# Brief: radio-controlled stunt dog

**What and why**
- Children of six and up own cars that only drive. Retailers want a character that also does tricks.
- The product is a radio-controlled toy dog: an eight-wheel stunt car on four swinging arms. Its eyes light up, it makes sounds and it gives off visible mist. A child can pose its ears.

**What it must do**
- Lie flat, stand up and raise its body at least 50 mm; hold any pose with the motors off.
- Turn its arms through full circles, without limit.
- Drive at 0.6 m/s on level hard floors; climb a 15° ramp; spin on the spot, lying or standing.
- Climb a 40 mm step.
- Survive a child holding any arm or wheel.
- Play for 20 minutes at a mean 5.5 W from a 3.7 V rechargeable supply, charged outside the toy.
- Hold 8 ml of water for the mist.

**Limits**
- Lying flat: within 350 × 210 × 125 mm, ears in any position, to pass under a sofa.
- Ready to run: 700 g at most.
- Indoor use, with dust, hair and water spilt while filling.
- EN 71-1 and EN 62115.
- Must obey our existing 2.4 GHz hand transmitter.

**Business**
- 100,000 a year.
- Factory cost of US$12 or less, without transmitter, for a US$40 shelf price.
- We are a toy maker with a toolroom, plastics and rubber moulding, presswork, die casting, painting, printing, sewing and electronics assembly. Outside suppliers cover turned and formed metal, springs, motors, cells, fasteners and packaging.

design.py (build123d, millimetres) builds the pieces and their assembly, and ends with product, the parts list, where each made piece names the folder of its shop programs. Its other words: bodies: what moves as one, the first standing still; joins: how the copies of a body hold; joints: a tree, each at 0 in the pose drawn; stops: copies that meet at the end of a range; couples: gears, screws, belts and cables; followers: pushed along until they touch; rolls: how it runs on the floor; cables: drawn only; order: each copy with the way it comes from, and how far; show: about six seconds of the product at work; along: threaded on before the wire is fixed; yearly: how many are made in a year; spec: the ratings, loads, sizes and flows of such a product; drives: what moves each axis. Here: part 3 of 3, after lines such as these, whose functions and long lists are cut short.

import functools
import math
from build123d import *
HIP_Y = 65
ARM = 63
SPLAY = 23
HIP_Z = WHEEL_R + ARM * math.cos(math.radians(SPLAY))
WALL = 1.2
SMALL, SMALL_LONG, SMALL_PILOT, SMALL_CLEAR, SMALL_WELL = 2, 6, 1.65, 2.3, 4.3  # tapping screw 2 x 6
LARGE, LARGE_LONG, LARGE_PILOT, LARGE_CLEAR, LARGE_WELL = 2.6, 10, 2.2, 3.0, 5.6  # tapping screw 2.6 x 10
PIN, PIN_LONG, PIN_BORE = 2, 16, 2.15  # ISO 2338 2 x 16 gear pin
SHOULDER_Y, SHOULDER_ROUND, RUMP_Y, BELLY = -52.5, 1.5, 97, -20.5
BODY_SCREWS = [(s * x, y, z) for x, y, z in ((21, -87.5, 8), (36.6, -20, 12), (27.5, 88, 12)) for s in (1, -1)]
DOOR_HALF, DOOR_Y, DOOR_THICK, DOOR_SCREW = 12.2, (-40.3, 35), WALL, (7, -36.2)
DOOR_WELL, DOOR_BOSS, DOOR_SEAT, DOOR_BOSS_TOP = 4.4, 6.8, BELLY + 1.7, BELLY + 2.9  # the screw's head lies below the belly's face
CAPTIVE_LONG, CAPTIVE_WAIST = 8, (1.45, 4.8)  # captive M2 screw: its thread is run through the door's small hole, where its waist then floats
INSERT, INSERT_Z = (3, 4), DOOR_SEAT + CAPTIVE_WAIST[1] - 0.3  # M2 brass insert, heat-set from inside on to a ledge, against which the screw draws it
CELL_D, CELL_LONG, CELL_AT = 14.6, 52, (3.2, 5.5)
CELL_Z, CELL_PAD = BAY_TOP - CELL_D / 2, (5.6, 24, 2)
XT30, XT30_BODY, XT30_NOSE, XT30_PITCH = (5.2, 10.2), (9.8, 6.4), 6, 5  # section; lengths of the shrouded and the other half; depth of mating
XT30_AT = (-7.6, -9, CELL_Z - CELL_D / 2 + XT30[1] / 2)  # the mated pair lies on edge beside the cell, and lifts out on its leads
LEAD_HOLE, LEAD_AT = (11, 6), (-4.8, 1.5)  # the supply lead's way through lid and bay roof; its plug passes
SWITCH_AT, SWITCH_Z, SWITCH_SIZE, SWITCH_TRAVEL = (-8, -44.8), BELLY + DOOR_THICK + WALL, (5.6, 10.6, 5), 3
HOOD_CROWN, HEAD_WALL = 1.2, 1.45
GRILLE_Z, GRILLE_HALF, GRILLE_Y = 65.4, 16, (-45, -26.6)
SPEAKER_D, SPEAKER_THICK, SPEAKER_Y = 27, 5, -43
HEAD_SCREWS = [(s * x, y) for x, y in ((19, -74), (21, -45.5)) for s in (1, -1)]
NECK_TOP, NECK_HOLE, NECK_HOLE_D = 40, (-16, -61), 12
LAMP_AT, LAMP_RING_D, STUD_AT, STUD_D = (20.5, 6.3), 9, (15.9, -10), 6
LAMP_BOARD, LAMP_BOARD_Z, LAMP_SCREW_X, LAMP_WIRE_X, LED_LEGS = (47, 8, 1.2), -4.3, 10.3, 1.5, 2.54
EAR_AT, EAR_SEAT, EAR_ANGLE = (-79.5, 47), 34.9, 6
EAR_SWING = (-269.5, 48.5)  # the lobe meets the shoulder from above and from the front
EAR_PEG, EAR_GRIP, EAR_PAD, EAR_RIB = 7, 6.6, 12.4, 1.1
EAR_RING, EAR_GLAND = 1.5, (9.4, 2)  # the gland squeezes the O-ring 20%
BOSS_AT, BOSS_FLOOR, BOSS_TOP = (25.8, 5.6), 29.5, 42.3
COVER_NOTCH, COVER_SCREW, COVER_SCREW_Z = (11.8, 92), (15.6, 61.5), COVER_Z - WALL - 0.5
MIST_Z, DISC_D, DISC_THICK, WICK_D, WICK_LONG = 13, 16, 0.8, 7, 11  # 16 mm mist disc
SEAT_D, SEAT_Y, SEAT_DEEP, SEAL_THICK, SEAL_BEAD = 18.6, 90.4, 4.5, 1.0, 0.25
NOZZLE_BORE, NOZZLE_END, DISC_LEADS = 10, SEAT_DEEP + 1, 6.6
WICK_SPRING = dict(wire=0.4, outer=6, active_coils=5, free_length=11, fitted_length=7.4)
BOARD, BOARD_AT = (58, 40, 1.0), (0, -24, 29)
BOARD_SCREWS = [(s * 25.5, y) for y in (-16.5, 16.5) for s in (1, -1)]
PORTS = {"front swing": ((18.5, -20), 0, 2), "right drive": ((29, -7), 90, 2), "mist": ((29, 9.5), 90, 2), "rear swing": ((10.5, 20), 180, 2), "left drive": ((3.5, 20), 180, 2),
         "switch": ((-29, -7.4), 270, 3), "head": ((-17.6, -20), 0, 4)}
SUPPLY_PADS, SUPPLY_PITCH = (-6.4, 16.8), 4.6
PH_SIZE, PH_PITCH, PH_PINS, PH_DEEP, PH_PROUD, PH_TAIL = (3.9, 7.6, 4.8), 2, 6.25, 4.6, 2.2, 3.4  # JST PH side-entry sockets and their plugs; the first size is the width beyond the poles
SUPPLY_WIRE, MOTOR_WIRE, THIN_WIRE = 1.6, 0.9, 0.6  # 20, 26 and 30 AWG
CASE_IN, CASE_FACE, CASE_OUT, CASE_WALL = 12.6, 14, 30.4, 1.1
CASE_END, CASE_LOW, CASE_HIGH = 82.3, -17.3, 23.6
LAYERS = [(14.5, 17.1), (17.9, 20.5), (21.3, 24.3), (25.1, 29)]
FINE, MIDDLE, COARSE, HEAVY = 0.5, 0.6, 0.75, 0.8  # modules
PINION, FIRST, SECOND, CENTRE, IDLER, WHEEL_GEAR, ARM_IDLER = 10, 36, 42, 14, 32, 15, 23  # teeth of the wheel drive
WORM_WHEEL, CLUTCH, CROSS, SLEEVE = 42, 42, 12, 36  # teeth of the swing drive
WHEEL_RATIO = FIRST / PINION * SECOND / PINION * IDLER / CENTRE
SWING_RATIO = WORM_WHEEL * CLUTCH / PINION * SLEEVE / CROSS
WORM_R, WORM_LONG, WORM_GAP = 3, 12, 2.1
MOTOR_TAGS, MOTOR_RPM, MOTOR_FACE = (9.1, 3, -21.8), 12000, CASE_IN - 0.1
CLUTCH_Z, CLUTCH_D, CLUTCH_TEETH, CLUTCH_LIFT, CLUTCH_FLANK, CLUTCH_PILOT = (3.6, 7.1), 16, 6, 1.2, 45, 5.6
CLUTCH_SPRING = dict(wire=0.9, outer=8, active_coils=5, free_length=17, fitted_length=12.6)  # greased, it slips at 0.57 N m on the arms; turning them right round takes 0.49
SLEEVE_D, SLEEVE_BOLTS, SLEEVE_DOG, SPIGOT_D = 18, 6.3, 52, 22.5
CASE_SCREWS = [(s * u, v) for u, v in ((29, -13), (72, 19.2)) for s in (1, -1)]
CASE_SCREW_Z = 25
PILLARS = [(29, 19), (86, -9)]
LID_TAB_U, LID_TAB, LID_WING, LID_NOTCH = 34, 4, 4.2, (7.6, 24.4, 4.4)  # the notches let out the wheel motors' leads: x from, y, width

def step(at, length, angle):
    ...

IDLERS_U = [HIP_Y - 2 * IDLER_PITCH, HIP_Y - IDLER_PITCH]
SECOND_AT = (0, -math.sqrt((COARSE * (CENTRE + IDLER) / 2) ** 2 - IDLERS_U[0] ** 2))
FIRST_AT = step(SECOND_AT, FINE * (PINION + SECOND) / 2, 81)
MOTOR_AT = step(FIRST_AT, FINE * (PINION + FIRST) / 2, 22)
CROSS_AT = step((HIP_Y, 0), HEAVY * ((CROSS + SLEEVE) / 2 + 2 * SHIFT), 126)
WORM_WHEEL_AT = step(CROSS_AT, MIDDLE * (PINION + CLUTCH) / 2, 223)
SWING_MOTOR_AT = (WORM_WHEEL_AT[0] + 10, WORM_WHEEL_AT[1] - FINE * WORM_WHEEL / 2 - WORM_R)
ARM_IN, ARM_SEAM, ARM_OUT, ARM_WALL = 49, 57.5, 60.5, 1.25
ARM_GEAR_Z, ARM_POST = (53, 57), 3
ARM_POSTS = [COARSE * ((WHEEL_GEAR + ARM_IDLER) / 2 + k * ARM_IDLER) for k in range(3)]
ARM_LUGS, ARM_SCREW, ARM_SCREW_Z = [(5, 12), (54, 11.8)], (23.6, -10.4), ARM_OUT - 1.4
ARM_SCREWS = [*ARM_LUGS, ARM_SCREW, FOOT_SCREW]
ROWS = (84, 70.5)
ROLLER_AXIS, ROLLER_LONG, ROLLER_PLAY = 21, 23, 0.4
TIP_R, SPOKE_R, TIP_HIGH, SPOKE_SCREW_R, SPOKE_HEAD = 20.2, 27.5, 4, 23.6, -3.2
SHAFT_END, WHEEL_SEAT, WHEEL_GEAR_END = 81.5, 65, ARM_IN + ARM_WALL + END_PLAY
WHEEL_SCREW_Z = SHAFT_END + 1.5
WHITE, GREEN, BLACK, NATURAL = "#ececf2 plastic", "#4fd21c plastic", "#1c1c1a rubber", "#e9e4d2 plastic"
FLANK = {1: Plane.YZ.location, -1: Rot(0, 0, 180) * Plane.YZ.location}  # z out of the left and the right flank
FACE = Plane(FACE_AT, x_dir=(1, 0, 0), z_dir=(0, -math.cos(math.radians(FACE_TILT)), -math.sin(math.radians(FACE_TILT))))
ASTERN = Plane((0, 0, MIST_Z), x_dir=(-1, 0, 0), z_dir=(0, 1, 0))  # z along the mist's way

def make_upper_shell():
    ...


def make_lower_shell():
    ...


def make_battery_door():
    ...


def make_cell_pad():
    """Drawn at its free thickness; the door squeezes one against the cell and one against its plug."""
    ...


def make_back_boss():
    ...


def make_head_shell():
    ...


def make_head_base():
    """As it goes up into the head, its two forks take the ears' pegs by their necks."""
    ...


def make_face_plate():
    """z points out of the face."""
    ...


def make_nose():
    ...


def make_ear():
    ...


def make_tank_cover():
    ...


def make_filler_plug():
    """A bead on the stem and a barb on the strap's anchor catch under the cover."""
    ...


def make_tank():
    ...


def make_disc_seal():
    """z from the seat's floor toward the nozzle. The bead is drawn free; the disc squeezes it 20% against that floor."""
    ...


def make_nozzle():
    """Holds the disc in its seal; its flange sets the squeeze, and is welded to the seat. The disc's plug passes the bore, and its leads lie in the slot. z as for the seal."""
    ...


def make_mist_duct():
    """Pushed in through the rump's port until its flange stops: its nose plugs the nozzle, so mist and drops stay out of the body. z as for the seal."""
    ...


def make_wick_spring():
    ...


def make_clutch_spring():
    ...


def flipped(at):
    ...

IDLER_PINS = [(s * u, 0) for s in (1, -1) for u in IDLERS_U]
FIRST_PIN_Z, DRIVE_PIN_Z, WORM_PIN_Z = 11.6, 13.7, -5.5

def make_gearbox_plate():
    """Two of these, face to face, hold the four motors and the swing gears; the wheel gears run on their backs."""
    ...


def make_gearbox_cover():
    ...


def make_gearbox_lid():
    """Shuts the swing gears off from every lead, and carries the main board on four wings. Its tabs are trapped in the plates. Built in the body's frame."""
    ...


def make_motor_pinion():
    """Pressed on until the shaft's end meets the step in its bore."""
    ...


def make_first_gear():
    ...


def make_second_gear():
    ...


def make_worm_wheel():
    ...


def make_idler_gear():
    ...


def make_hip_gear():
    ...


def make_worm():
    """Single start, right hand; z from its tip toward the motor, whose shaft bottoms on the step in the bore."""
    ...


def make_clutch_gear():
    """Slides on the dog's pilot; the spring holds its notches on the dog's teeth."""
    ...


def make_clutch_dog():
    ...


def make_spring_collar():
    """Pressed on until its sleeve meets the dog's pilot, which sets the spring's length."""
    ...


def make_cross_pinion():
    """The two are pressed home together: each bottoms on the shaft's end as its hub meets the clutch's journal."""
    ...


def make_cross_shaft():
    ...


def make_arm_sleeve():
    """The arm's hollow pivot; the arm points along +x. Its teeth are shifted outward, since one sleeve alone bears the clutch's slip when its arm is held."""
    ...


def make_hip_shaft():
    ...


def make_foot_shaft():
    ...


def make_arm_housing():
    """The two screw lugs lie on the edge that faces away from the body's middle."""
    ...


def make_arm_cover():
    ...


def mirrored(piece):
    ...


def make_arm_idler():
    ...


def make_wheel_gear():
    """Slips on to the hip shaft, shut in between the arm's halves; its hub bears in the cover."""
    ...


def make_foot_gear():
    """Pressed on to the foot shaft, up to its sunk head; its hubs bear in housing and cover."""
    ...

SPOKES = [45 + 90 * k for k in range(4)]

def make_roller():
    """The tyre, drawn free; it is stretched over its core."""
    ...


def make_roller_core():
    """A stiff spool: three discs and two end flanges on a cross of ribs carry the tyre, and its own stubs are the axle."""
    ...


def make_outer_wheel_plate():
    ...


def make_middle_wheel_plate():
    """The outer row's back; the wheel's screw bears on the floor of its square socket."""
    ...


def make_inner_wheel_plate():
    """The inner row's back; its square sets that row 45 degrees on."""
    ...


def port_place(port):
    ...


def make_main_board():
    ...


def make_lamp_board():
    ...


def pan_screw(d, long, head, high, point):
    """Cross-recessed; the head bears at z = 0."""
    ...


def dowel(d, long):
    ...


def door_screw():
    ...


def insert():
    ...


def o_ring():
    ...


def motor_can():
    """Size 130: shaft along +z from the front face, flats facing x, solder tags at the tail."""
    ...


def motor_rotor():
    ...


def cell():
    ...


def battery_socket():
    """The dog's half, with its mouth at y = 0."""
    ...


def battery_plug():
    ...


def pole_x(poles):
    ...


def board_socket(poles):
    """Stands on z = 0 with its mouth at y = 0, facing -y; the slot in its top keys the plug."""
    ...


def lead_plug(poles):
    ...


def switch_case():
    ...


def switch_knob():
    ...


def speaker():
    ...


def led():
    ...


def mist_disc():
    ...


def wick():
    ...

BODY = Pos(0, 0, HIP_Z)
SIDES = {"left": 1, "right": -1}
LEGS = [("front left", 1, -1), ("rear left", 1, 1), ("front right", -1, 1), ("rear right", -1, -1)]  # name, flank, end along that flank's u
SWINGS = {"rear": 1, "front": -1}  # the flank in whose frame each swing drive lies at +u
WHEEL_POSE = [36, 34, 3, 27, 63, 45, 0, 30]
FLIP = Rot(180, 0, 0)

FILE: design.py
def on_flank(side, at=(0, 0), z=0, angle=0):
    return BODY * FLANK[side] * Pos(*at, z) * Rot(0, 0, angle)


def meshing(at, count, phase, other, other_count):
    """The angle at which a gear at other meshes with the one at at."""
    line = math.degrees(math.atan2(other[1] - at[1], other[0] - at[0]))
    return line + 180 + (180 - (phase - line) * count) / other_count


def clocked(phase, count, pose):
    return min((phase + k * 360 / count for k in range(count)), key=lambda angle: abs((angle - pose + 45) % 90 - 45))


SECOND_PHASE = 0
FIRST_PHASE = meshing(SECOND_AT, SECOND, SECOND_PHASE, FIRST_AT, PINION)
PINION_PHASE = meshing(FIRST_AT, FIRST, FIRST_PHASE, MOTOR_AT, PINION)
arms, idlers, arm_idlers, wheels = [], [], [], []
for k, (name, side, end) in enumerate(LEGS):
    at, count, phase = SECOND_AT, CENTRE, SECOND_PHASE
    for u in [*IDLERS_U, HIP_Y]:
        at, count, phase = (end * u, 0), IDLER, meshing(at, count, phase, (end * u, 0), IDLER)
        if u != HIP_Y:
            idlers.append(on_flank(side, at, 0, phase))
    arms.append(on_flank(side, at, 0, end * SPLAY - 90))
    hip, count, phase = at, WHEEL_GEAR, clocked(phase, IDLER, WHEEL_POSE[2 * k])
    wheels.append(on_flank(side, hip, 0, phase))
    for x, other in zip([*ARM_POSTS, ARM], [ARM_IDLER] * 3 + [WHEEL_GEAR]):
        onward = step(hip, x, end * SPLAY - 90)
        at, count, phase = onward, other, meshing(at, count, phase, onward, other)
        if x != ARM:
            arm_idlers.append(on_flank(side, at, 0, phase))
    wheels.append(on_flank(side, at, 0, clocked(phase, WHEEL_GEAR, WHEEL_POSE[2 * k + 1])))
rows = [wheel * Pos(0, 0, z) * Rot(0, 0, 45 * k) for wheel in wheels for k, z in enumerate(ROWS)]
rollers = [row * Rot(0, 0, 90 * k) * Pos(ROLLER_AXIS, 0) * Rot(-90, 0, 0) for row in rows for k in range(4)]

CROSS_PHASE = meshing((HIP_Y, 0), SLEEVE, SPLAY - 90, CROSS_AT, CROSS)
WORM_WHEEL_PHASE = meshing(CROSS_AT, CLUTCH, CROSS_PHASE, WORM_WHEEL_AT, PINION)
WORM_TIP = SWING_MOTOR_AT[0] - WORM_GAP - WORM_LONG
WORM_PHASE = 360 * (0.2 - (WORM_WHEEL_AT[0] - WORM_TIP) / (math.pi * FINE)) - (WORM_WHEEL_PHASE + 90) * WORM_WHEEL
crosses = [on_flank(s, CROSS_AT, 0, CROSS_PHASE) for s in SWINGS.values()]
worm_wheels = [on_flank(s, WORM_WHEEL_AT, 0, WORM_WHEEL_PHASE) for s in SWINGS.values()]
worms = [on_flank(s) * Plane((WORM_TIP, SWING_MOTOR_AT[1], 0), (0, 1, 0), (1, 0, 0)).location * Rot(0, 0, WORM_PHASE) for s in SWINGS.values()]
motors = [on_flank(s, MOTOR_AT, MOTOR_FACE) for s in SIDES.values()] + [on_flank(s) * Plane((*SWING_MOTOR_AT, 0), (0, 1, 0), (-1, 0, 0)).location for s in SWINGS.values()]
ears = [on_flank(s, (s * EAR_AT[0], EAR_AT[1]), EAR_SEAT, -s * EAR_ANGLE) for s in SIDES.values()]
face, mist = BODY * FACE.location, BODY * ASTERN.location * Pos(0, 0, SEAT_Y)
lamp_board = face * Pos(0, LAMP_AT[1], LAMP_BOARD_Z - LAMP_BOARD[2])
switch, socket = BODY * Pos(*SWITCH_AT, SWITCH_Z), BODY * Pos(XT30_AT)
ports = {port: BODY * Pos(BOARD_AT) * port_place(port) for port in PORTS}
ports_of = lambda poles: [ports[port] for port in PORTS if PORTS[port][2] == poles]
from_below = lambda at, z: BODY * Pos(*at, z) * FLIP
SMALL_SCREWS = {
    "spoke": [row * Rot(0, 0, a) * Pos(SPOKE_SCREW_R, 0, SPOKE_HEAD) * FLIP for row in rows for a in SPOKES],
    "arm": [arm * Pos(x, end * y, ARM_SCREW_Z) for arm, (_, _, end) in zip(arms, LEGS) for x, y in ARM_SCREWS],
    "pillar": [on_flank(s, flipped(at), CASE_FACE + 0.8) for s in SIDES.values() for at in PILLARS],
    "case": [on_flank(s, at, CASE_SCREW_Z + 1.5) for s in SIDES.values() for at in CASE_SCREWS],
    "lamp": [lamp_board * Pos(s * LAMP_SCREW_X, 0) * FLIP for s in (1, -1)],
    "boss": [from_below((s * BOSS_AT[0], BOSS_AT[1]), BOSS_FLOOR - WALL) for s in (1, -1)],
    "tank": [from_below((s * COVER_SCREW[0], COVER_SCREW[1]), COVER_SCREW_Z) for s in (1, -1)],
    "board": [BODY * Pos(BOARD_AT) * Pos(*at, BOARD[2]) for at in BOARD_SCREWS],
}
LARGE_SCREWS = {
    "body": [from_below((x, y), z - 2.4) for x, y, z in BODY_SCREWS],
    "head": [from_below(at, NECK_TOP - WALL) for at in HEAD_SCREWS],
    "sleeve": [arm * Pos(s * SLEEVE_BOLTS, 0, ARM_IN + ARM_WALL) for arm in arms for s in (1, -1)],
}
GEAR_PINS = [on_flank(s, at, z) for s in SIDES.values() for at, z in [*((at, DRIVE_PIN_Z) for at in [*IDLER_PINS, SECOND_AT]), (FIRST_AT, FIRST_PIN_Z)]]

if __name__ == "__main__":
    plate, case, outer, middle, inner = make_gearbox_plate(), make_gearbox_cover(), make_outer_wheel_plate(), make_middle_wheel_plate(), make_inner_wheel_plate()
    housing, lid, roller, roller_core, sleeve = make_arm_housing(), make_arm_cover(), make_roller(), make_roller_core(), make_arm_sleeve()
    other_housing, other_lid = mirrored(housing), mirrored(lid)
    pinion, first, second, idler, hip_gear = make_motor_pinion(), make_first_gear(), make_second_gear(), make_idler_gear(), make_hip_gear()
    arm_idler, wheel_gear, foot_gear, hip_shaft, foot_shaft = make_arm_idler(), make_wheel_gear(), make_foot_gear(), make_hip_shaft(), make_foot_shaft()
    worm, worm_wheel, clutch_gear, dog, collar = make_worm(), make_worm_wheel(), make_clutch_gear(), make_clutch_dog(), make_spring_collar()
    clutch_spring, cross_shaft, cross_pinion, ear_shell, back = make_clutch_spring(), make_cross_shaft(), make_cross_pinion(), make_ear(), make_back_boss()
    can, rotor, lamp, gear_pin, ear_ring, pad = motor_can(), motor_rotor(), led(), dowel(PIN, PIN_LONG), o_ring(), make_cell_pad()
    small, large, wheel_screw = pan_screw(SMALL, SMALL_LONG, 3.8, 1.66, 1.6), pan_screw(LARGE, LARGE_LONG, 4.9, 2.16, 2.08), pan_screw(2, 6, 4, 1.6, 0)
    assembly = Compound(children=[
        BODY * make_lower_shell(),  # Lower shell-1
        BODY * make_upper_shell(),  # Upper shell-1
        BODY * make_battery_door(),  # Battery door-1
        *[BODY * Pos(*at[:2], BELLY + DOOR_THICK) * pad for at in (CELL_AT, XT30_AT)],  # Cell pad
        from_below(DOOR_SCREW, DOOR_SEAT) * door_screw(),  # Door screw-1
        BODY * Pos(*DOOR_SCREW, INSERT_Z + INSERT[1]) * insert(),  # Door insert-1
        *[BODY * Pos(s * BOSS_AT[0], BOSS_AT[1]) * Rot(0, 0, 90 - 90 * s) * back for s in (1, -1)],  # Back boss
        BODY * make_head_shell(),  # Head shell-1
        BODY * make_head_base(),  # Head base-1
        face * make_face_plate(),  # Face plate-1
        face * make_nose(),  # Nose-1
        *[place * ear_shell for place in ears],  # Ear
        *[place * Pos(0, 0, EAR_RING / 2 + 0.1 - EAR_GLAND[1]) * ear_ring for place in ears],  # Ear ring
        lamp_board * make_lamp_board(),  # Lamp board-1
        *[face * Pos(s * LAMP_AT[0], LAMP_AT[1], LAMP_BOARD_Z) * lamp for s in (1, -1)],  # LED
        BODY * Pos(0, SPEAKER_Y, GRILLE_Z - HEAD_WALL) * speaker(),  # Speaker-1
        BODY * make_tank_cover(),  # Tank cover-1
        BODY * make_filler_plug(),  # Filler plug-1
        BODY * make_tank(),  # Tank-1
        mist * Pos(0, 0, SEAL_THICK - WICK_LONG - WICK_SPRING["fitted_length"]) * make_wick_spring(),  # Wick spring-1
        mist * Pos(0, 0, SEAL_THICK - WICK_LONG) * wick(),  # Wick-1
        mist * make_disc_seal(),  # Disc seal-1
        mist * Pos(0, 0, SEAL_THICK) * mist_disc(),  # Mist disc-1
        mist * make_nozzle(),  # Nozzle-1
        mist * make_mist_duct(),  # Mist duct-1
        BODY * Pos(BOARD_AT) * make_main_board(),  # Main board-1
        *[place * board_socket(2) for place in ports_of(2)],  # Board socket
        *[place * lead_plug(2) for place in ports_of(2)],  # Lead plug
        ports["switch"] * board_socket(3),  # Switch socket-1
        ports["switch"] * lead_plug(3),  # Switch plug-1
        ports["head"] * board_socket(4),  # Head socket-1
        ports["head"] * lead_plug(4),  # Head plug-1
        BODY * Pos(*CELL_AT, CELL_Z) * Rot(90, 0, 0) * cell(),  # Battery-1
        socket * battery_socket(),  # Battery socket-1
        socket * battery_plug(),  # Battery plug-1
        switch * switch_case(),  # Power switch-1
        switch * Pos(0, -SWITCH_TRAVEL / 2) * switch_knob(),  # Switch knob-1
        *[on_flank(s) * plate for s in SIDES.values()],  # Gearbox plate
        *[on_flank(s) * case for s in SIDES.values()],  # Gearbox cover
        BODY * make_gearbox_lid(),  # Gearbox lid-1
        *[place * can for place in motors],  # Motor
        *[place * rotor for place in motors],  # Motor rotor
        *[on_flank(s, MOTOR_AT, 0, PINION_PHASE) * pinion for s in SIDES.values()],  # Motor pinion
        *[on_flank(s, FIRST_AT, 0, FIRST_PHASE) * first for s in SIDES.values()],  # First gear
        *[on_flank(s, SECOND_AT, 0, SECOND_PHASE) * second for s in SIDES.values()],  # Second gear
        *[place * idler for place in idlers],  # Idler gear
        *[place * hip_gear for place in wheels[::2]],  # Hip gear
        *[place * gear_pin for place in GEAR_PINS + [wheel * Pos(0, 0, WORM_PIN_Z) for wheel in worm_wheels]],  # Gear pin
        *[place * worm for place in worms],  # Worm
        *[place * worm_wheel for place in worm_wheels],  # Worm wheel
        *[place * cross_shaft for place in crosses],  # Cross shaft
        *[place * clutch_gear for place in crosses],  # Clutch gear
        *[place * dog for place in crosses],  # Clutch dog
        *[place * Pos(0, 0, CLUTCH_Z[0] - CLUTCH_SPRING["fitted_length"]) * clutch_spring for place in crosses],  # Clutch spring
        *[place * collar for place in crosses],  # Spring collar
        *[place * way * cross_pinion for place in crosses for way in (Location(), FLIP)],  # Cross pinion
        *[place * sleeve for place in arms],  # Arm sleeve
        *[place * housing for place in arms[1:3]],  # Arm housing

        *[place * lid for place in arms[1:3]],  # Arm cover
        *[place * other_housing for place in arms[::3]],  # Mirrored arm housing
        *[place * other_lid for place in arms[::3]],  # Mirrored arm cover
        *[place * arm_idler for place in arm_idlers],  # Arm idler
        *[place * wheel_gear for place in wheels[::2]],  # Wheel gear
        *[place * foot_gear for place in wheels[1::2]],  # Foot gear
        *[place * Pos(0, 0, SHAFT_END) * hip_shaft for place in wheels[::2]],  # Hip shaft
        *[place * Pos(0, 0, SHAFT_END) * foot_shaft for place in wheels[1::2]],  # Foot shaft
        *[place * outer for place in rows],  # Outer wheel plate
        *[place * middle for place in rows[::2]],  # Middle wheel plate
        *[place * inner for place in rows[1::2]],  # Inner wheel plate
        *[place * roller for place in rollers],  # Roller
        *[place * roller_core for place in rollers],  # Roller core
        *[place * Pos(0, 0, WHEEL_SCREW_Z) * wheel_screw for place in wheels],  # Wheel screw with nylon patch
        *[place * small for places in SMALL_SCREWS.values() for place in places],  # Small screw
        *[place * large for places in LARGE_SCREWS.values() for place in places],  # Large screw
    ])


# ---------------------------------------------------------------- the product
def copies(piece, *numbers):
    return [f"{piece}-{n}" for n in numbers]


def screws(use, start=0, count=None):
    piece, uses = ("Small screw", SMALL_SCREWS) if use in SMALL_SCREWS else ("Large screw", LARGE_SCREWS)
    first = sum(len(uses[other]) for other in list(uses)[:list(uses).index(use)]) + start + 1
    return copies(piece, *range(first, first + (count or len(uses[use]))))


def spot(place, z=0):
    return [round(v, 4) for v in (place * Pos(0, 0, z)).position]


def heading(place):
    return [round(v, 6) for v in Plane(place).z_dir]


def made(name, material, finish, **more):
    return {name: {"folder": name.lower().replace(" ", "_"), "material": material, "finish": finish, **more}}


def put(what, way=None, travel=40):
    return {"put": [what] if isinstance(what, str) else what, **({"from": list(way), "travel": travel} if way else {})}


def group(name, *steps):
    return {"group": name, "steps": list(steps)}


X, UP, DOWN, AFT, FORE = [1, 0, 0], [0, 0, 1], [0, 0, -1], [0, 1, 0], [0, -1, 0]
bodies, joints, couples, followers, joins, order = {"frame": ["Lower shell-1"]}, [], [], [], [], []


def hinge(name, members, on, at, axis=X, **more):
    bodies[name] = members
    joints.append({"name": name, "type": "hinge", "on": on, "moves": name, "at": at, "axis": axis, **more})


def geared(follows, drive, ratio, follower, driver):
    couples.append({"follows": follows, "drive": drive, "ratio": ratio, "between": [follower, driver]})


def arm_piece(k, piece):
    return f"{'Arm' if LEGS[k][2] > 0 else 'Mirrored arm'} {piece}-{k // 2 + 1}"


# arms, with their gears, wheels and rollers
for k, (leg, side, end) in enumerate(LEGS):
    out, inward = [side, 0, 0], [-side, 0, 0]
    hinge(f"{leg} arm", [f"Arm sleeve-{k + 1}", arm_piece(k, "housing"), arm_piece(k, "cover"), *screws("sleeve", 2 * k, 2), *screws("arm", 4 * k, 4)], "frame", spot(arms[k], 38))
    for j, (where, carrier) in enumerate((("hip", "frame"), ("foot", f"{leg} arm"))):
        n, wheel, shaft = 2 * k + j, f"{leg} {where} wheel", f"{where.title()} shaft-{k + 1}"
        gears = [f"Foot gear-{k + 1}"] if j else [f"Hip gear-{k + 1}", f"Wheel gear-{k + 1}"]
        hinge(wheel, [shaft, *gears, *copies("Outer wheel plate", 2 * n + 1, 2 * n + 2), f"Middle wheel plate-{n + 1}", f"Inner wheel plate-{n + 1}",
                      f"Wheel screw with nylon patch-{n + 1}", *screws("spoke", 8 * n, 8)], carrier, spot(wheels[n], ARM_OUT))
        joins.append([shaft, gears[0], "press"])
        order.append(group(f"{leg} {where} shaft", put(gears[0]), put(shaft, inward, 70)))
        for row, back in ((2 * n, f"Middle wheel plate-{n + 1}"), (2 * n + 1, f"Inner wheel plate-{n + 1}")):
            for r in range(4 * row, 4 * row + 4):
                core, tyre = f"Roller core-{r + 1}", f"Roller-{r + 1}"
                hinge(f"roller {r + 1}", [core, tyre], wheel, spot(rollers[r]), heading(rollers[r]))
                joins.append([tyre, core, "press"])
                order.append(group(f"roller {r + 1}", put(core), put(tyre, heading(rollers[r]), 30)))
            order.append(group(f"row {row + 1}", put(f"Outer wheel plate-{row + 1}"), *[put(f"@roller {r + 1}", inward, 15) for r in range(4 * row, 4 * row + 4)],
                               put(back, inward, 15), put(screws("spoke", 4 * row, 4), inward, 16)))
    train = [(f"{leg} arm idler {j + 1}", f"Arm idler-{3 * k + j + 1}") for j in range(3)]
    for j, (name, gear) in enumerate(train):
        hinge(name, [gear], f"{leg} arm", spot(arm_idlers[3 * k + j], sum(ARM_GEAR_Z) / 2))
    followers.append({"joint": train[0][0], "between": [train[0][1], f"Wheel gear-{k + 1}"], "pushed": True})
    for (before, driver), (name, gear) in zip(train, train[1:]):
        geared(name, before, -1, gear, driver)
    geared(f"{leg} foot wheel", train[-1][0], -ARM_IDLER / WHEEL_GEAR, f"Foot gear-{k + 1}", train[-1][1])

# wheel drives: motor, three stages, and two idlers to each hip
for k, (flank, side) in enumerate(SIDES.items()):
    train = [(f"front {flank} hip wheel", f"Hip gear-{2 * k + 1}", IDLER), *((f"{flank} idler {j + 1}", f"Idler gear-{4 * k + n}", IDLER) for j, n in enumerate((2, 1))),
             (f"{flank} second gear", f"Second gear-{k + 1}", CENTRE), *((f"{flank} idler {n}", f"Idler gear-{4 * k + n}", IDLER) for n in (3, 4)), (f"rear {flank} hip wheel", f"Hip gear-{2 * k + 2}", IDLER)]
    for (before, driver, count), (name, gear, other) in zip(train, train[1:]):
        if gear.startswith("Idler"):
            hinge(name, [gear], "frame", spot(idlers[int(gear.split("-")[1]) - 1], sum(LAYERS[2]) / 2))
        geared(name, before, -count / other, gear, driver)
    hinge(f"{flank} second gear", [f"Second gear-{k + 1}"], "frame", spot(on_flank(side, SECOND_AT), LAYERS[1][1]))
    hinge(f"{flank} first gear", [f"First gear-{k + 1}"], "frame", spot(on_flank(side, FIRST_AT), LAYERS[0][1]))
    hinge(f"{flank} rotor", [f"Motor rotor-{k + 1}", f"Motor pinion-{k + 1}"], "frame", spot(motors[k]))
    geared(f"{flank} first gear", f"{flank} second gear", -SECOND / PINION, f"First gear-{k + 1}", f"Second gear-{k + 1}")
    geared(f"{flank} rotor", f"{flank} first gear", -FIRST / PINION, f"Motor pinion-{k + 1}", f"First gear-{k + 1}")
    joins.append([f"Motor rotor-{k + 1}", f"Motor pinion-{k + 1}", "press"])
    order.append(group(f"{flank} motor", put([f"Motor-{k + 1}", f"Motor rotor-{k + 1}"]), put(f"Motor pinion-{k + 1}", [side, 0, 0], 12)))

# swing drives: motor, worm, clutch, and a cross shaft that keeps both arms in step
for k, (pair, side) in enumerate(SWINGS.items()):
    n, shaft = k + 1, f"Cross shaft-{k + 1}"
    (left, right), (left_sleeve, right_sleeve) = copies("Cross pinion", 2 * k + 1, 2 * k + 2)[::side], copies("Arm sleeve", 2 - k, 4 - k)
    hinge(f"{pair} cross shaft", [shaft, f"Clutch gear-{n}", f"Clutch dog-{n}", f"Clutch spring-{n}", f"Spring collar-{n}", left, right], "frame", spot(crosses[k]))
    hinge(f"{pair} worm wheel", [f"Worm wheel-{n}"], "frame", spot(worm_wheels[k]))
    hinge(f"{pair} rotor", [f"Motor rotor-{k + 3}", f"Worm-{n}"], "frame", spot(motors[k + 2]), AFT)
    geared(f"{pair} cross shaft", f"{pair} left arm", -SLEEVE / CROSS, left, left_sleeve)
    geared(f"{pair} right arm", f"{pair} cross shaft", -CROSS / SLEEVE, right_sleeve, right)
    geared(f"{pair} worm wheel", f"{pair} cross shaft", -CLUTCH / PINION, f"Worm wheel-{n}", f"Clutch gear-{n}")
    geared(f"{pair} rotor", f"{pair} worm wheel", -WORM_WHEEL, f"Worm-{n}", f"Worm wheel-{n}")
    joins += [[shaft, piece, "press"] for piece in (f"Clutch dog-{n}", f"Spring collar-{n}", left, right)] + [[f"Motor rotor-{k + 3}", f"Worm-{n}", "press"]]
    order.append(group(f"{pair} motor", put([f"Motor-{k + 3}", f"Motor rotor-{k + 3}"]), put(f"Worm-{n}", [0, -side, 0], 12)))
    order.append(group(f"{pair} clutch", put(shaft), put(f"Clutch dog-{n}", [side, 0, 0]), *[put(f"{piece}-{n}", [-side, 0, 0], 45) for piece in ("Clutch gear", "Clutch spring", "Spring collar")]))

for k, flank in enumerate(SIDES):
    hinge(f"{flank} ear", [f"Ear-{k + 1}", f"Ear ring-{k + 1}"], "frame", spot(ears[k], -2), range=list(EAR_SWING), holds_by=[f"Ear ring-{k + 1}", "Head shell-1"])
    order.append(group(f"{flank} ear", put(f"Ear-{k + 1}"), put(f"Ear ring-{k + 1}", [-SIDES[flank], 0, 0], 10)))
bodies["switch"] = ["Switch knob-1"]
joints.append({"name": "power", "type": "slide", "on": "frame", "moves": "switch", "at": spot(switch), "axis": AFT, "range": [0, SWITCH_TRAVEL]})
joins += [["Cell pad-1", "Battery door-1", "glue"], ["Cell pad-2", "Battery door-1", "glue"], ["Door insert-1", "Lower shell-1", "press"],
          ["Nose-1", "Face plate-1", "glue"], ["Face plate-1", "Head shell-1", "glue"], ["Speaker-1", "Head shell-1", "glue"], ["LED-1", "Lamp board-1", "solder"], ["LED-2", "Lamp board-1", "solder"],
          ["Tank-1", "Tank cover-1", "weld"], ["Nozzle-1", "Tank-1", "weld"], ["Filler plug-1", "Tank cover-1", "press"], ["Mist duct-1", "Upper shell-1", "press"], ["Mist duct-1", "Nozzle-1", "press"],
          ["Power switch-1", "Lower shell-1", "press"], ["Battery plug-1", "Battery socket-1", "press"]]
SOCKETS = [*copies("Board socket", *range(1, len(ports_of(2)) + 1)), "Switch socket-1", "Head socket-1"]
PLUGS = [*copies("Lead plug", *range(1, len(ports_of(2)) + 1)), "Switch plug-1", "Head plug-1"]
joins += [join for port, plug in zip(SOCKETS, PLUGS) for join in ([port, "Main board-1", "solder"], [plug, port, "press"])]
facing = {port: [round(-v) for v in Plane(place).y_dir] for port, place in ports.items()}


def flank_steps(k, side):
    """One side of the gearbox, and its two arms."""
    out = [side, 0, 0]
    steps = [put(screws("pillar", 2 * k, 2), out, 15), put(copies("Gear pin", *range(6 * k + 1, 6 * k + 7)), out, 20), put(f"First gear-{k + 1}", out, 20), put(f"Second gear-{k + 1}", out, 20)]
    steps += [put(f"Idler gear-{4 * k + j}", out, 15) for j in (1, 2, 3, 4)] + [put(f"@{LEGS[2 * k + j][0]} hip shaft", out, 15) for j in (0, 1)]
    steps += [put(copies("Cross pinion", 1 + k, 4 - k), out, 18), put(copies("Arm sleeve", 2 * k + 1, 2 * k + 2), out, 60), put(f"Gearbox cover-{k + 1}", out, 70), put(screws("case", 4 * k, 4), out, 15)]
    for n in (2 * k, 2 * k + 1):
        steps += [put(arm_piece(n, "housing"), out), put(screws("sleeve", 2 * n, 2), out), put(f"Wheel gear-{n + 1}", out), *[put(f"Arm idler-{3 * n + j}", out, 15) for j in (1, 2, 3)],
                  put(f"@{LEGS[n][0]} foot shaft", out, 15), put(arm_piece(n, "cover"), out, 30), put(screws("arm", 4 * n, 4), out, 15)]
    return steps


# The board is wired and tested on the open drive unit. Only the head's and the mist disc's long leads come from the back, which lies beside the body while they are plugged in.
behind = [-v for v in heading(face)]
order += [
    group("controller", put("Main board-1"), put(SOCKETS, UP, 10)),
    group("drive unit", put("Gearbox plate-2"), put(copies("Gear pin", 13, 14), X, 25), put("@front clutch", X, 50), put("Worm wheel-1", X, 30), put("Worm wheel-2", X, 30), put("@rear clutch", X, 50),
          *[put(f"@{name} motor", X, 40) for name in ("front", "rear", "left", "right")], put("Gearbox lid-1", X, 60), put("Gearbox plate-1", X, 50), *flank_steps(0, 1), *flank_steps(1, -1),
          put("@controller", UP, 15), put(screws("board"), UP, 15)),
    group("lamps", put("Lamp board-1"), put(["LED-1", "LED-2"], heading(face), 8)),
    group("face", put("Face plate-1"), put("Nose-1", heading(face), 8), put("@lamps", behind, 12), put(screws("lamp"), behind, 12)),
    group("head", put("Head shell-1"), {"put": ["@face"], "path": [[4 * v for v in behind], [0, 14, 0], [0, 0, -50]]}, put("Speaker-1", DOWN, 70),
          *[put(f"@{flank} ear", [s, 0, 0], 15) for flank, s in SIDES.items()], put("Head base-1", DOWN, 65)),
    group("mist unit", put("Tank-1"), put("Wick spring-1", UP, 35), put("Wick-1", AFT, 20), put("Disc seal-1", AFT, 10), put("Mist disc-1", AFT, 10), put("Nozzle-1", AFT, 10), put("Tank cover-1", UP, 10), put("Filler plug-1", UP, 10)),
    group("back", put("Upper shell-1"), put(["Back boss-1", "Back boss-2"], UP, 15), put(screws("boss"), DOWN), put("@head", UP, 45), put(screws("head"), DOWN, 55),
          put("@mist unit", UP, 45), put(screws("tank"), DOWN, 45), put("Mist duct-1", AFT, 15)),
    put("Lower shell-1"), put("Door insert-1", UP, 25), put(["Power switch-1", "Switch knob-1"], UP), put("@drive unit", UP, 110),
    *[{"put": [plug], "path": [[5 * v for v in facing[port]], [0, 0, 15]]} for plug, port in zip(PLUGS, PORTS)],
    put("@back", UP, 50), put(screws("body"), DOWN, 50),
    *[step for n in range(8) for out in [[LEGS[n // 2][1], 0, 0]] for step in (put(f"@row {2 * n + 2}", out, 25), put(f"@row {2 * n + 1}", out, 15), put(f"Wheel screw with nylon patch-{n + 1}", out, 18))],
    group("battery lead", put("Battery socket-1"), put("Battery plug-1", FORE, 10)), put("Battery-1", DOWN, 25), put("@battery lead", DOWN, 25),
    group("door", put("Battery door-1"), put(["Cell pad-1", "Cell pad-2"], UP, 5)),
    {"put": ["@door"], "turn": {"at": [0, DOOR_Y[1], HIP_Z + BELLY + WALL], "axis": X, "angle": 20}, "from": [0, -0.94, -0.34], "travel": 15}, put("Door screw-1", DOWN, 12),
]


def wire(colour, d, *points):
    """A wire inside the body: each point is x, y, z from the body's middle, and the way it runs there."""
    return {"d": d, "finish": f"{colour} plastic", "through": [["frame", [round(x, 2), round(y, 2), round(z + HIP_Z, 2)], list(way)] for x, y, z, way in points]}


def plugged(port, pin):
    """Where a wire leaves its plug."""
    at = (ports[port] * Pos(pole_x(PORTS[port][2])[pin - 1], -PH_PROUD, PH_SIZE[2] / 2)).position
    return at.X, at.Y, at.Z - HIP_Z, facing[port]


def tag(motor, side, way):
    x, y, z = MOTOR_TAGS
    at = (motors[motor] * Pos(x, side * y, z)).position
    return at.X, at.Y, at.Z - HIP_Z, way


def cup(pole, way):
    """A solder cup of the battery's socket (way 1) or plug (-1); the plus pole lies above."""
    x, y, z = XT30_AT
    return x, y + way * (XT30_BODY[way < 0] + 2.5), z + pole * XT30_PITCH / 2, AFT


# Rails
# BATT, 3.7 V: from the cell and its protection board through the XT30 pair (15 A) and two 20 AWG leads, which are soldered to J8, to the resettable fuse F1 (3 A hold).
# VBAT: behind the main switch Q4 (35 A), which cuts every drive; the slide switch, on J6, carries only its gate current. 1.5 A on average, 3.6 A with all four motors
#   at their rated torque, 5.9 A for the moment in which all four start; the 15 C cell gives 7.5 A.
# VAUX: VBAT behind the resettable fuse F2 (0.75 A hold), for all that hangs on thin wire.
# 3.0 V, 30 mA: from U5, for controller and radio. Behind 0.15 ohm of cell, leads, fuse and switch, VBAT stays above 2.6 V even when a spent cell starts all four;
#   both chips run down to 2.2 V, and R17 and C2 bridge the dips of the motors' pulses.
# Motors: front swing (J1) and right drive (J2) on the halves of U3; rear swing (J4) and left drive (J5) on those of U4. Each half gives 1.5 A, 2 A at peak, through a 2 A plug
#   and 26 AWG leads. A motor draws 0.4 A on the flat, 0.8 to 0.95 A at its rated torque and 1.4 A stalled. The controller reads each one's shunt, and shuts it off after 2 s above 1.1 A.
# Mist disc (J3): Q1 and the tapped coil L1 give it 70 V peak to peak and 1.3 W, for 0.4 A from VAUX. Lamps and speaker (J7): Q2, 40 mA at most, and Q3, 0.1 A.
# No joint has a brake or an encoder, and no wire passes a joint. The leads run outside the gearbox and its lid, and are drawn at their whole length.
LEFT, RIGHT = X, [-1, 0, 0]
(sx, sy), switch_pins = SWITCH_AT, SWITCH_Z + SWITCH_SIZE[2] + 1
lamp_pad = FACE.from_local_coords((0, LAMP_AT[1], LAMP_BOARD_Z - LAMP_BOARD[2]))
board_top, shelf, bay_floor = BOARD_AT[2] + BOARD[2], CASE_HIGH + 0.6, XT30_AT[2] - XT30_PITCH / 2
cables = []
for colour, p, pin in (("red", 1, 1), ("black", -1, 2)):
    pad_x, pad_y, lane, plug_z, rise = SUPPLY_PADS[0] + p * SUPPLY_PITCH / 2, BOARD_AT[1] + SUPPLY_PADS[1], XT30_AT[0] + p * 1.2, cup(p, -1)[2], LEAD_AT[1] + 2
    notch_x, notch_y, terminal_y = LID_NOTCH[0] + 2.4, LID_NOTCH[1], sy + 1.5 * (p - 1)
    cables += [
        wire(colour, SUPPLY_WIRE, (CELL_AT[0], CELL_AT[1] - CELL_LONG / 2, plug_z, FORE), (CELL_AT[0], -23, plug_z, FORE), (-2.2, -28.4, plug_z, RIGHT), (XT30_AT[0], -23, plug_z, AFT), cup(p, -1)),
        wire(colour, SUPPLY_WIRE, cup(p, 1), (lane, 18, bay_floor - 0.8, AFT), (lane, 24.5, bay_floor - 0.8, AFT), (lane, 30.2, bay_floor + 4.9, UP), (lane, 24.5, bay_floor + 10.6, FORE), (lane, 6, bay_floor + 10.6, FORE),
             (lane, 0.2, 1, UP), (pad_x, rise, 22, UP), (pad_x, rise, board_top + 0.5, UP), (pad_x, (rise + pad_y) / 2, board_top + 0.5 + (rise - pad_y) / 2, FORE), (pad_x, pad_y, board_top + 0.5, DOWN),
             (pad_x, pad_y, board_top, DOWN)),
        wire(colour, MOTOR_WIRE, plugged("front swing", pin), (18.5 - p, -62, shelf + 2.5, FORE), (16 - p, -72, shelf + 1.5, [-0.6, -1, -0.1]), (5 - 2 * p, -78, 19, [-0.5, 0, -1]), tag(3, -p, DOWN)),
        wire(colour, MOTOR_WIRE, plugged("right drive", pin), (34.6, -31 - p, 29, DOWN), (31.2, -31 - p, 25.6, RIGHT), (19, -notch_y - p, 27.3, RIGHT), (notch_x + 3.8, -notch_y - p, 27.3, RIGHT),
             (notch_x, -notch_y - p, 23.5, DOWN), tag(1, p, [0, 0.7, -1])),
        wire(colour, MOTOR_WIRE, plugged("left drive", pin), (p - 1, 11, 29, [-0.8, 1, -0.2]), (p - notch_x, notch_y - 4, 28, AFT), (p - notch_x, notch_y, 24, DOWN), tag(0, p, [0, -0.7, -1])),
        wire(colour, MOTOR_WIRE, plugged("rear swing", pin), (11 + p, 15, 28.5, [0.2, 1, -0.2]), (18 + p, 30, shelf + 1.5, [0.1, 1, -0.1]), (18 + p, 46, shelf + 0.5, AFT), (18 + p, 73, shelf + 0.5, AFT), (18 + p, 84.5, 13, DOWN),
             (11, 85 + p / 2, 4 + p / 2, [-1, 0, -0.1]), (2.5 - 2.5 * p, 81, 3 + p / 2, [-0.5 * (p > 0), -1, -0.2]), tag(2, p, [0, -1, -0.3])),
        wire(colour, THIN_WIRE, plugged("mist", pin), (34, -14.5 - p, 29.6, DOWN), (32 + p / 2, -6 - p, shelf + 0.5, [-0.3, 1, -0.1]), (30 + p / 2, 20, shelf, AFT), (22 + p / 2, 72, shelf + 0.8, AFT),
             (16, 94 + p / 2, 24, [-0.5, 1, -0.1]), (3.2 + p / 3, 99.4, MIST_Z + DISC_LEADS + 1, [-1, 0, -0.3]), (p / 3, 96.4, MIST_Z + DISC_LEADS, FORE), (p / 3, SEAT_Y + SEAL_THICK + DISC_THICK, MIST_Z + DISC_LEADS, FORE)),
        wire(colour, THIN_WIRE, plugged("switch", 2 - p), (-34, -31.4 + 2 * p, 29.6, DOWN), (-34, -37 + p, 10, DOWN), (-32.4, sy + 3 + p, -15, DOWN), (-29, sy + 3 + p, -18.4, LEFT), (-14, terminal_y, -18.4, LEFT),
             (-11.7, terminal_y, -16.1, UP), (-11.7, terminal_y, -14.1, UP), (-9.4, terminal_y, switch_pins + 0.3, LEFT), (sx - 0.6, terminal_y, switch_pins + 0.3, LEFT)),
    ]
    # the head's four leads make a loop in the chest, which pays out while the back is off
    for n, end in ((pin, [(NECK_HOLE[0] + 2 + p, -70, 46, FORE), (p * LAMP_WIRE_X, -100, 40, [0, -1, -0.4]), (p * LAMP_WIRE_X, lamp_pad.Y, lamp_pad.Z, heading(face))]),
                   (pin + 2, [(2 * p, SPEAKER_Y - 10.5, GRILLE_Z - HEAD_WALL - 2.75, UP)])):
        x, lane = plugged("head", n)[0], NECK_HOLE[0] + n - 2.5
        cables.append(wire(colour, THIN_WIRE, plugged("head", n), (x, -60, shelf + 1.5, FORE), (x, -72, shelf + 1, FORE), (lane + 1, -85, 17, DOWN), (lane + 4, -86, 10, [1, 0, -0.3]), (lane + 9, -83, 17, UP),
                           (lane + 5, -73, 27, [-0.5, 1, 0.4]), (lane, NECK_HOLE[1] - 1, 34, UP), (lane, NECK_HOLE[1] - 1, 41, UP), *end))
WHEEL_SPEED, SWING_SPEED = MOTOR_RPM * 6 / WHEEL_RATIO, MOTOR_RPM * 6 / SWING_RATIO
MOTOR = "130 brushed DC motor 3.7 V 12000 rpm, stall 5 mN m, with knurled shaft and 100 nF suppression capacitor"
SWITCH = "panel slide switch, one pole, ears at 15 mm, 3 mm knob, 0.5 A"
TAPPED = {"threads": [{"male": False, "d": 2, "pitch": 0.4, "from": [0, 0, 0], "to": [0, 0, -6]}]}
pieces = {}
for names, material, finish in (
        (("Lower shell", "Upper shell", "Battery door", "Head shell", "Head base", "Nose", "Tank", "Nozzle", "Arm housing", "Arm cover", "Mirrored arm housing", "Mirrored arm cover",
          "Outer wheel plate", "Middle wheel plate", "Inner wheel plate"), "ABS", WHITE),
        (("Back boss", "Face plate", "Ear", "Tank cover"), "ABS", GREEN), (("Gearbox plate", "Gearbox cover", "Gearbox lid"), "ABS", "#44464a plastic"),
        (("Motor pinion", "First gear", "Second gear", "Idler gear", "Hip gear", "Worm", "Worm wheel", "Clutch gear", "Clutch dog", "Spring collar", "Cross pinion", "Arm idler", "Wheel gear", "Foot gear"), "acetal (POM)", NATURAL),
        (("Arm sleeve",), "PA6", "#3a3a3e plastic"), (("Roller",), "TPE", BLACK), (("Roller core",), "PP", "#1c1c1a plastic"), (("Filler plug",), "TPE", "#a9cf24 plastic"), (("Disc seal", "Mist duct"), "silicone", "#e8e8e8 rubber"), (("Cell pad",), "foam", "black foam"),
        (("Cross shaft",), "bolt steel 23MnB4", "zinc steel"), (("Clutch spring",), "spring steel", "spring steel"), (("Wick spring",), "stainless steel 304", "stainless steel"),
        (("Main board", "Lamp board"), "FR4", "green plastic")):
    for name in names:
        pieces |= made(name, material, finish)
for name in ("Hip shaft", "Foot shaft"):
    pieces |= made(name, "bolt steel 23MnB4", "zinc steel", **TAPPED)
pieces |= {
    "Small screw": {"bought": f"TAPPING {SMALL}x{SMALL_LONG}"}, "Large screw": {"bought": f"TAPPING {LARGE}x{LARGE_LONG}"}, "Wheel screw with nylon patch": {"bought": "ISO7045 M2x6"},
    "Door screw": {"bought": f"captive pan head screw M2 x {CAPTIVE_LONG} with waisted shank", "finish": "zinc steel", "material": "steel", "grams": 0.28,
                   "threads": [{"male": True, "d": 2, "pitch": 0.4, "from": [0, 0, -CAPTIVE_WAIST[1]], "to": [0, 0, -CAPTIVE_LONG]}]},
    "Door insert": {"bought": f"INSERT M2x{INSERT[1]}"}, "Ear ring": {"bought": f"ORING {EAR_PEG}x{EAR_RING}"},
    "Gear pin": {"bought": f"ISO2338 {PIN}x{PIN_LONG}"},
    "Motor": {"bought": MOTOR, "finish": "zinc steel", "material": "steel", "grams": 10}, "Motor rotor": {"bought": MOTOR, "finish": "steel", "material": "steel", "grams": 4.5},
    "Battery": {"bought": "high-rate Li-ion cell 14500, 3.7 V 0.5 Ah 15 C, wrapped, with 8 A protection board and 20 AWG leads", "finish": "blue plastic", "grams": 17},
    "Battery socket": {"bought": "XT30U-M connector, keyed, 15 A", "finish": "yellow plastic", "material": "PA6", "grams": 0.8},
    "Battery plug": {"bought": "XT30U-F connector, keyed, 15 A", "finish": "yellow plastic", "material": "PA6", "grams": 0.9},
    **{name: {"bought": f"JST {kind}, keyed, 2 A", "finish": "white plastic", "material": "PA6", "grams": grams} for name, kind, grams in (
        ("Board socket", "S2B-PH-K socket", 0.15), ("Switch socket", "S3B-PH-K socket", 0.2), ("Head socket", "S4B-PH-K socket", 0.25),
        ("Lead plug", "PHR-2 plug", 0.1), ("Switch plug", "PHR-3 plug", 0.12), ("Head plug", "PHR-4 plug", 0.15))},
    "Power switch": {"bought": SWITCH, "finish": "zinc steel", "material": "steel", "grams": 0.8}, "Switch knob": {"bought": SWITCH, "finish": "red plastic", "material": "PA6", "grams": 0.1},
    "Speaker": {"bought": "speaker 27 mm, 32 ohm 0.25 W", "finish": "black plastic", "material": "ABS", "grams": 3.5},
    "LED": {"bought": "white LED lamp, 3 mm, 20 mA", "finish": "clear", "grams": 0.1},
    "Mist disc": {"bought": "perforated piezo mist disc 16 mm, 110 kHz 1.5 W", "finish": "stainless steel", "material": "stainless steel 304", "grams": 0.7},
    "Wick": {"bought": f"cotton wick {WICK_D} x {WICK_LONG}", "finish": "white felt", "material": "felt", "grams": 0.1},
}

# The hand transmitter and the charging lead are units of their own and are left out
product = {
    "name": "Eight-wheel swing-arm stunt dog, radio-controlled toy",
    "yearly": 100000,
    "pieces": pieces,
    "bodies": bodies,
    "joins": joins,
    "joints": joints,
    "stops": [{"joint": f"{flank} ear", "at": end, "between": [f"Ear-{k + 1}", "Upper shell-1"]} for k, flank in enumerate(SIDES) for end in EAR_SWING],
    "couples": couples,
    "followers": followers,
    # Peaks: a wheel motor stalled behind cell, leads and bridge; the clutch's slip. Speeds are those without load.
    "drives": [*({"joint": f"front {flank} hip wheel", "by": [f"Motor-{k + 1}", f"Motor rotor-{k + 1}"], "rated": 0.05, "peak": 0.09, "speed": round(WHEEL_SPEED)} for k, flank in enumerate(SIDES)),
               *({"joint": f"{pair} left arm", "by": [f"Motor-{k + 3}", f"Motor rotor-{k + 3}"], "rated": 0.5, "peak": 0.57, "speed": round(SWING_SPEED)} for k, pair in enumerate(SWINGS))],
    "rolls": {"along": FORE, "wheels": [["front left foot wheel", *copies("Roller", *range(9, 17))]], "driven_by": "front left foot wheel"},
    "cables": cables,
    "order": order,
    "show": [{"light": True, "seconds": 0.3}, {"move": {"front left hip wheel": 200, "front right hip wheel": 200}, "seconds": 1.8},
             {"move": {"front left arm": SPLAY - 90, "rear left arm": 90 - SPLAY}, "seconds": 1.6},
             {"move": {"front left arm": -185, "rear left arm": 110}, "seconds": 2}],
    "spec": {"grams": 620, "volts": 3.7, "watts": 5.5, "run_hours": 0.33},
}
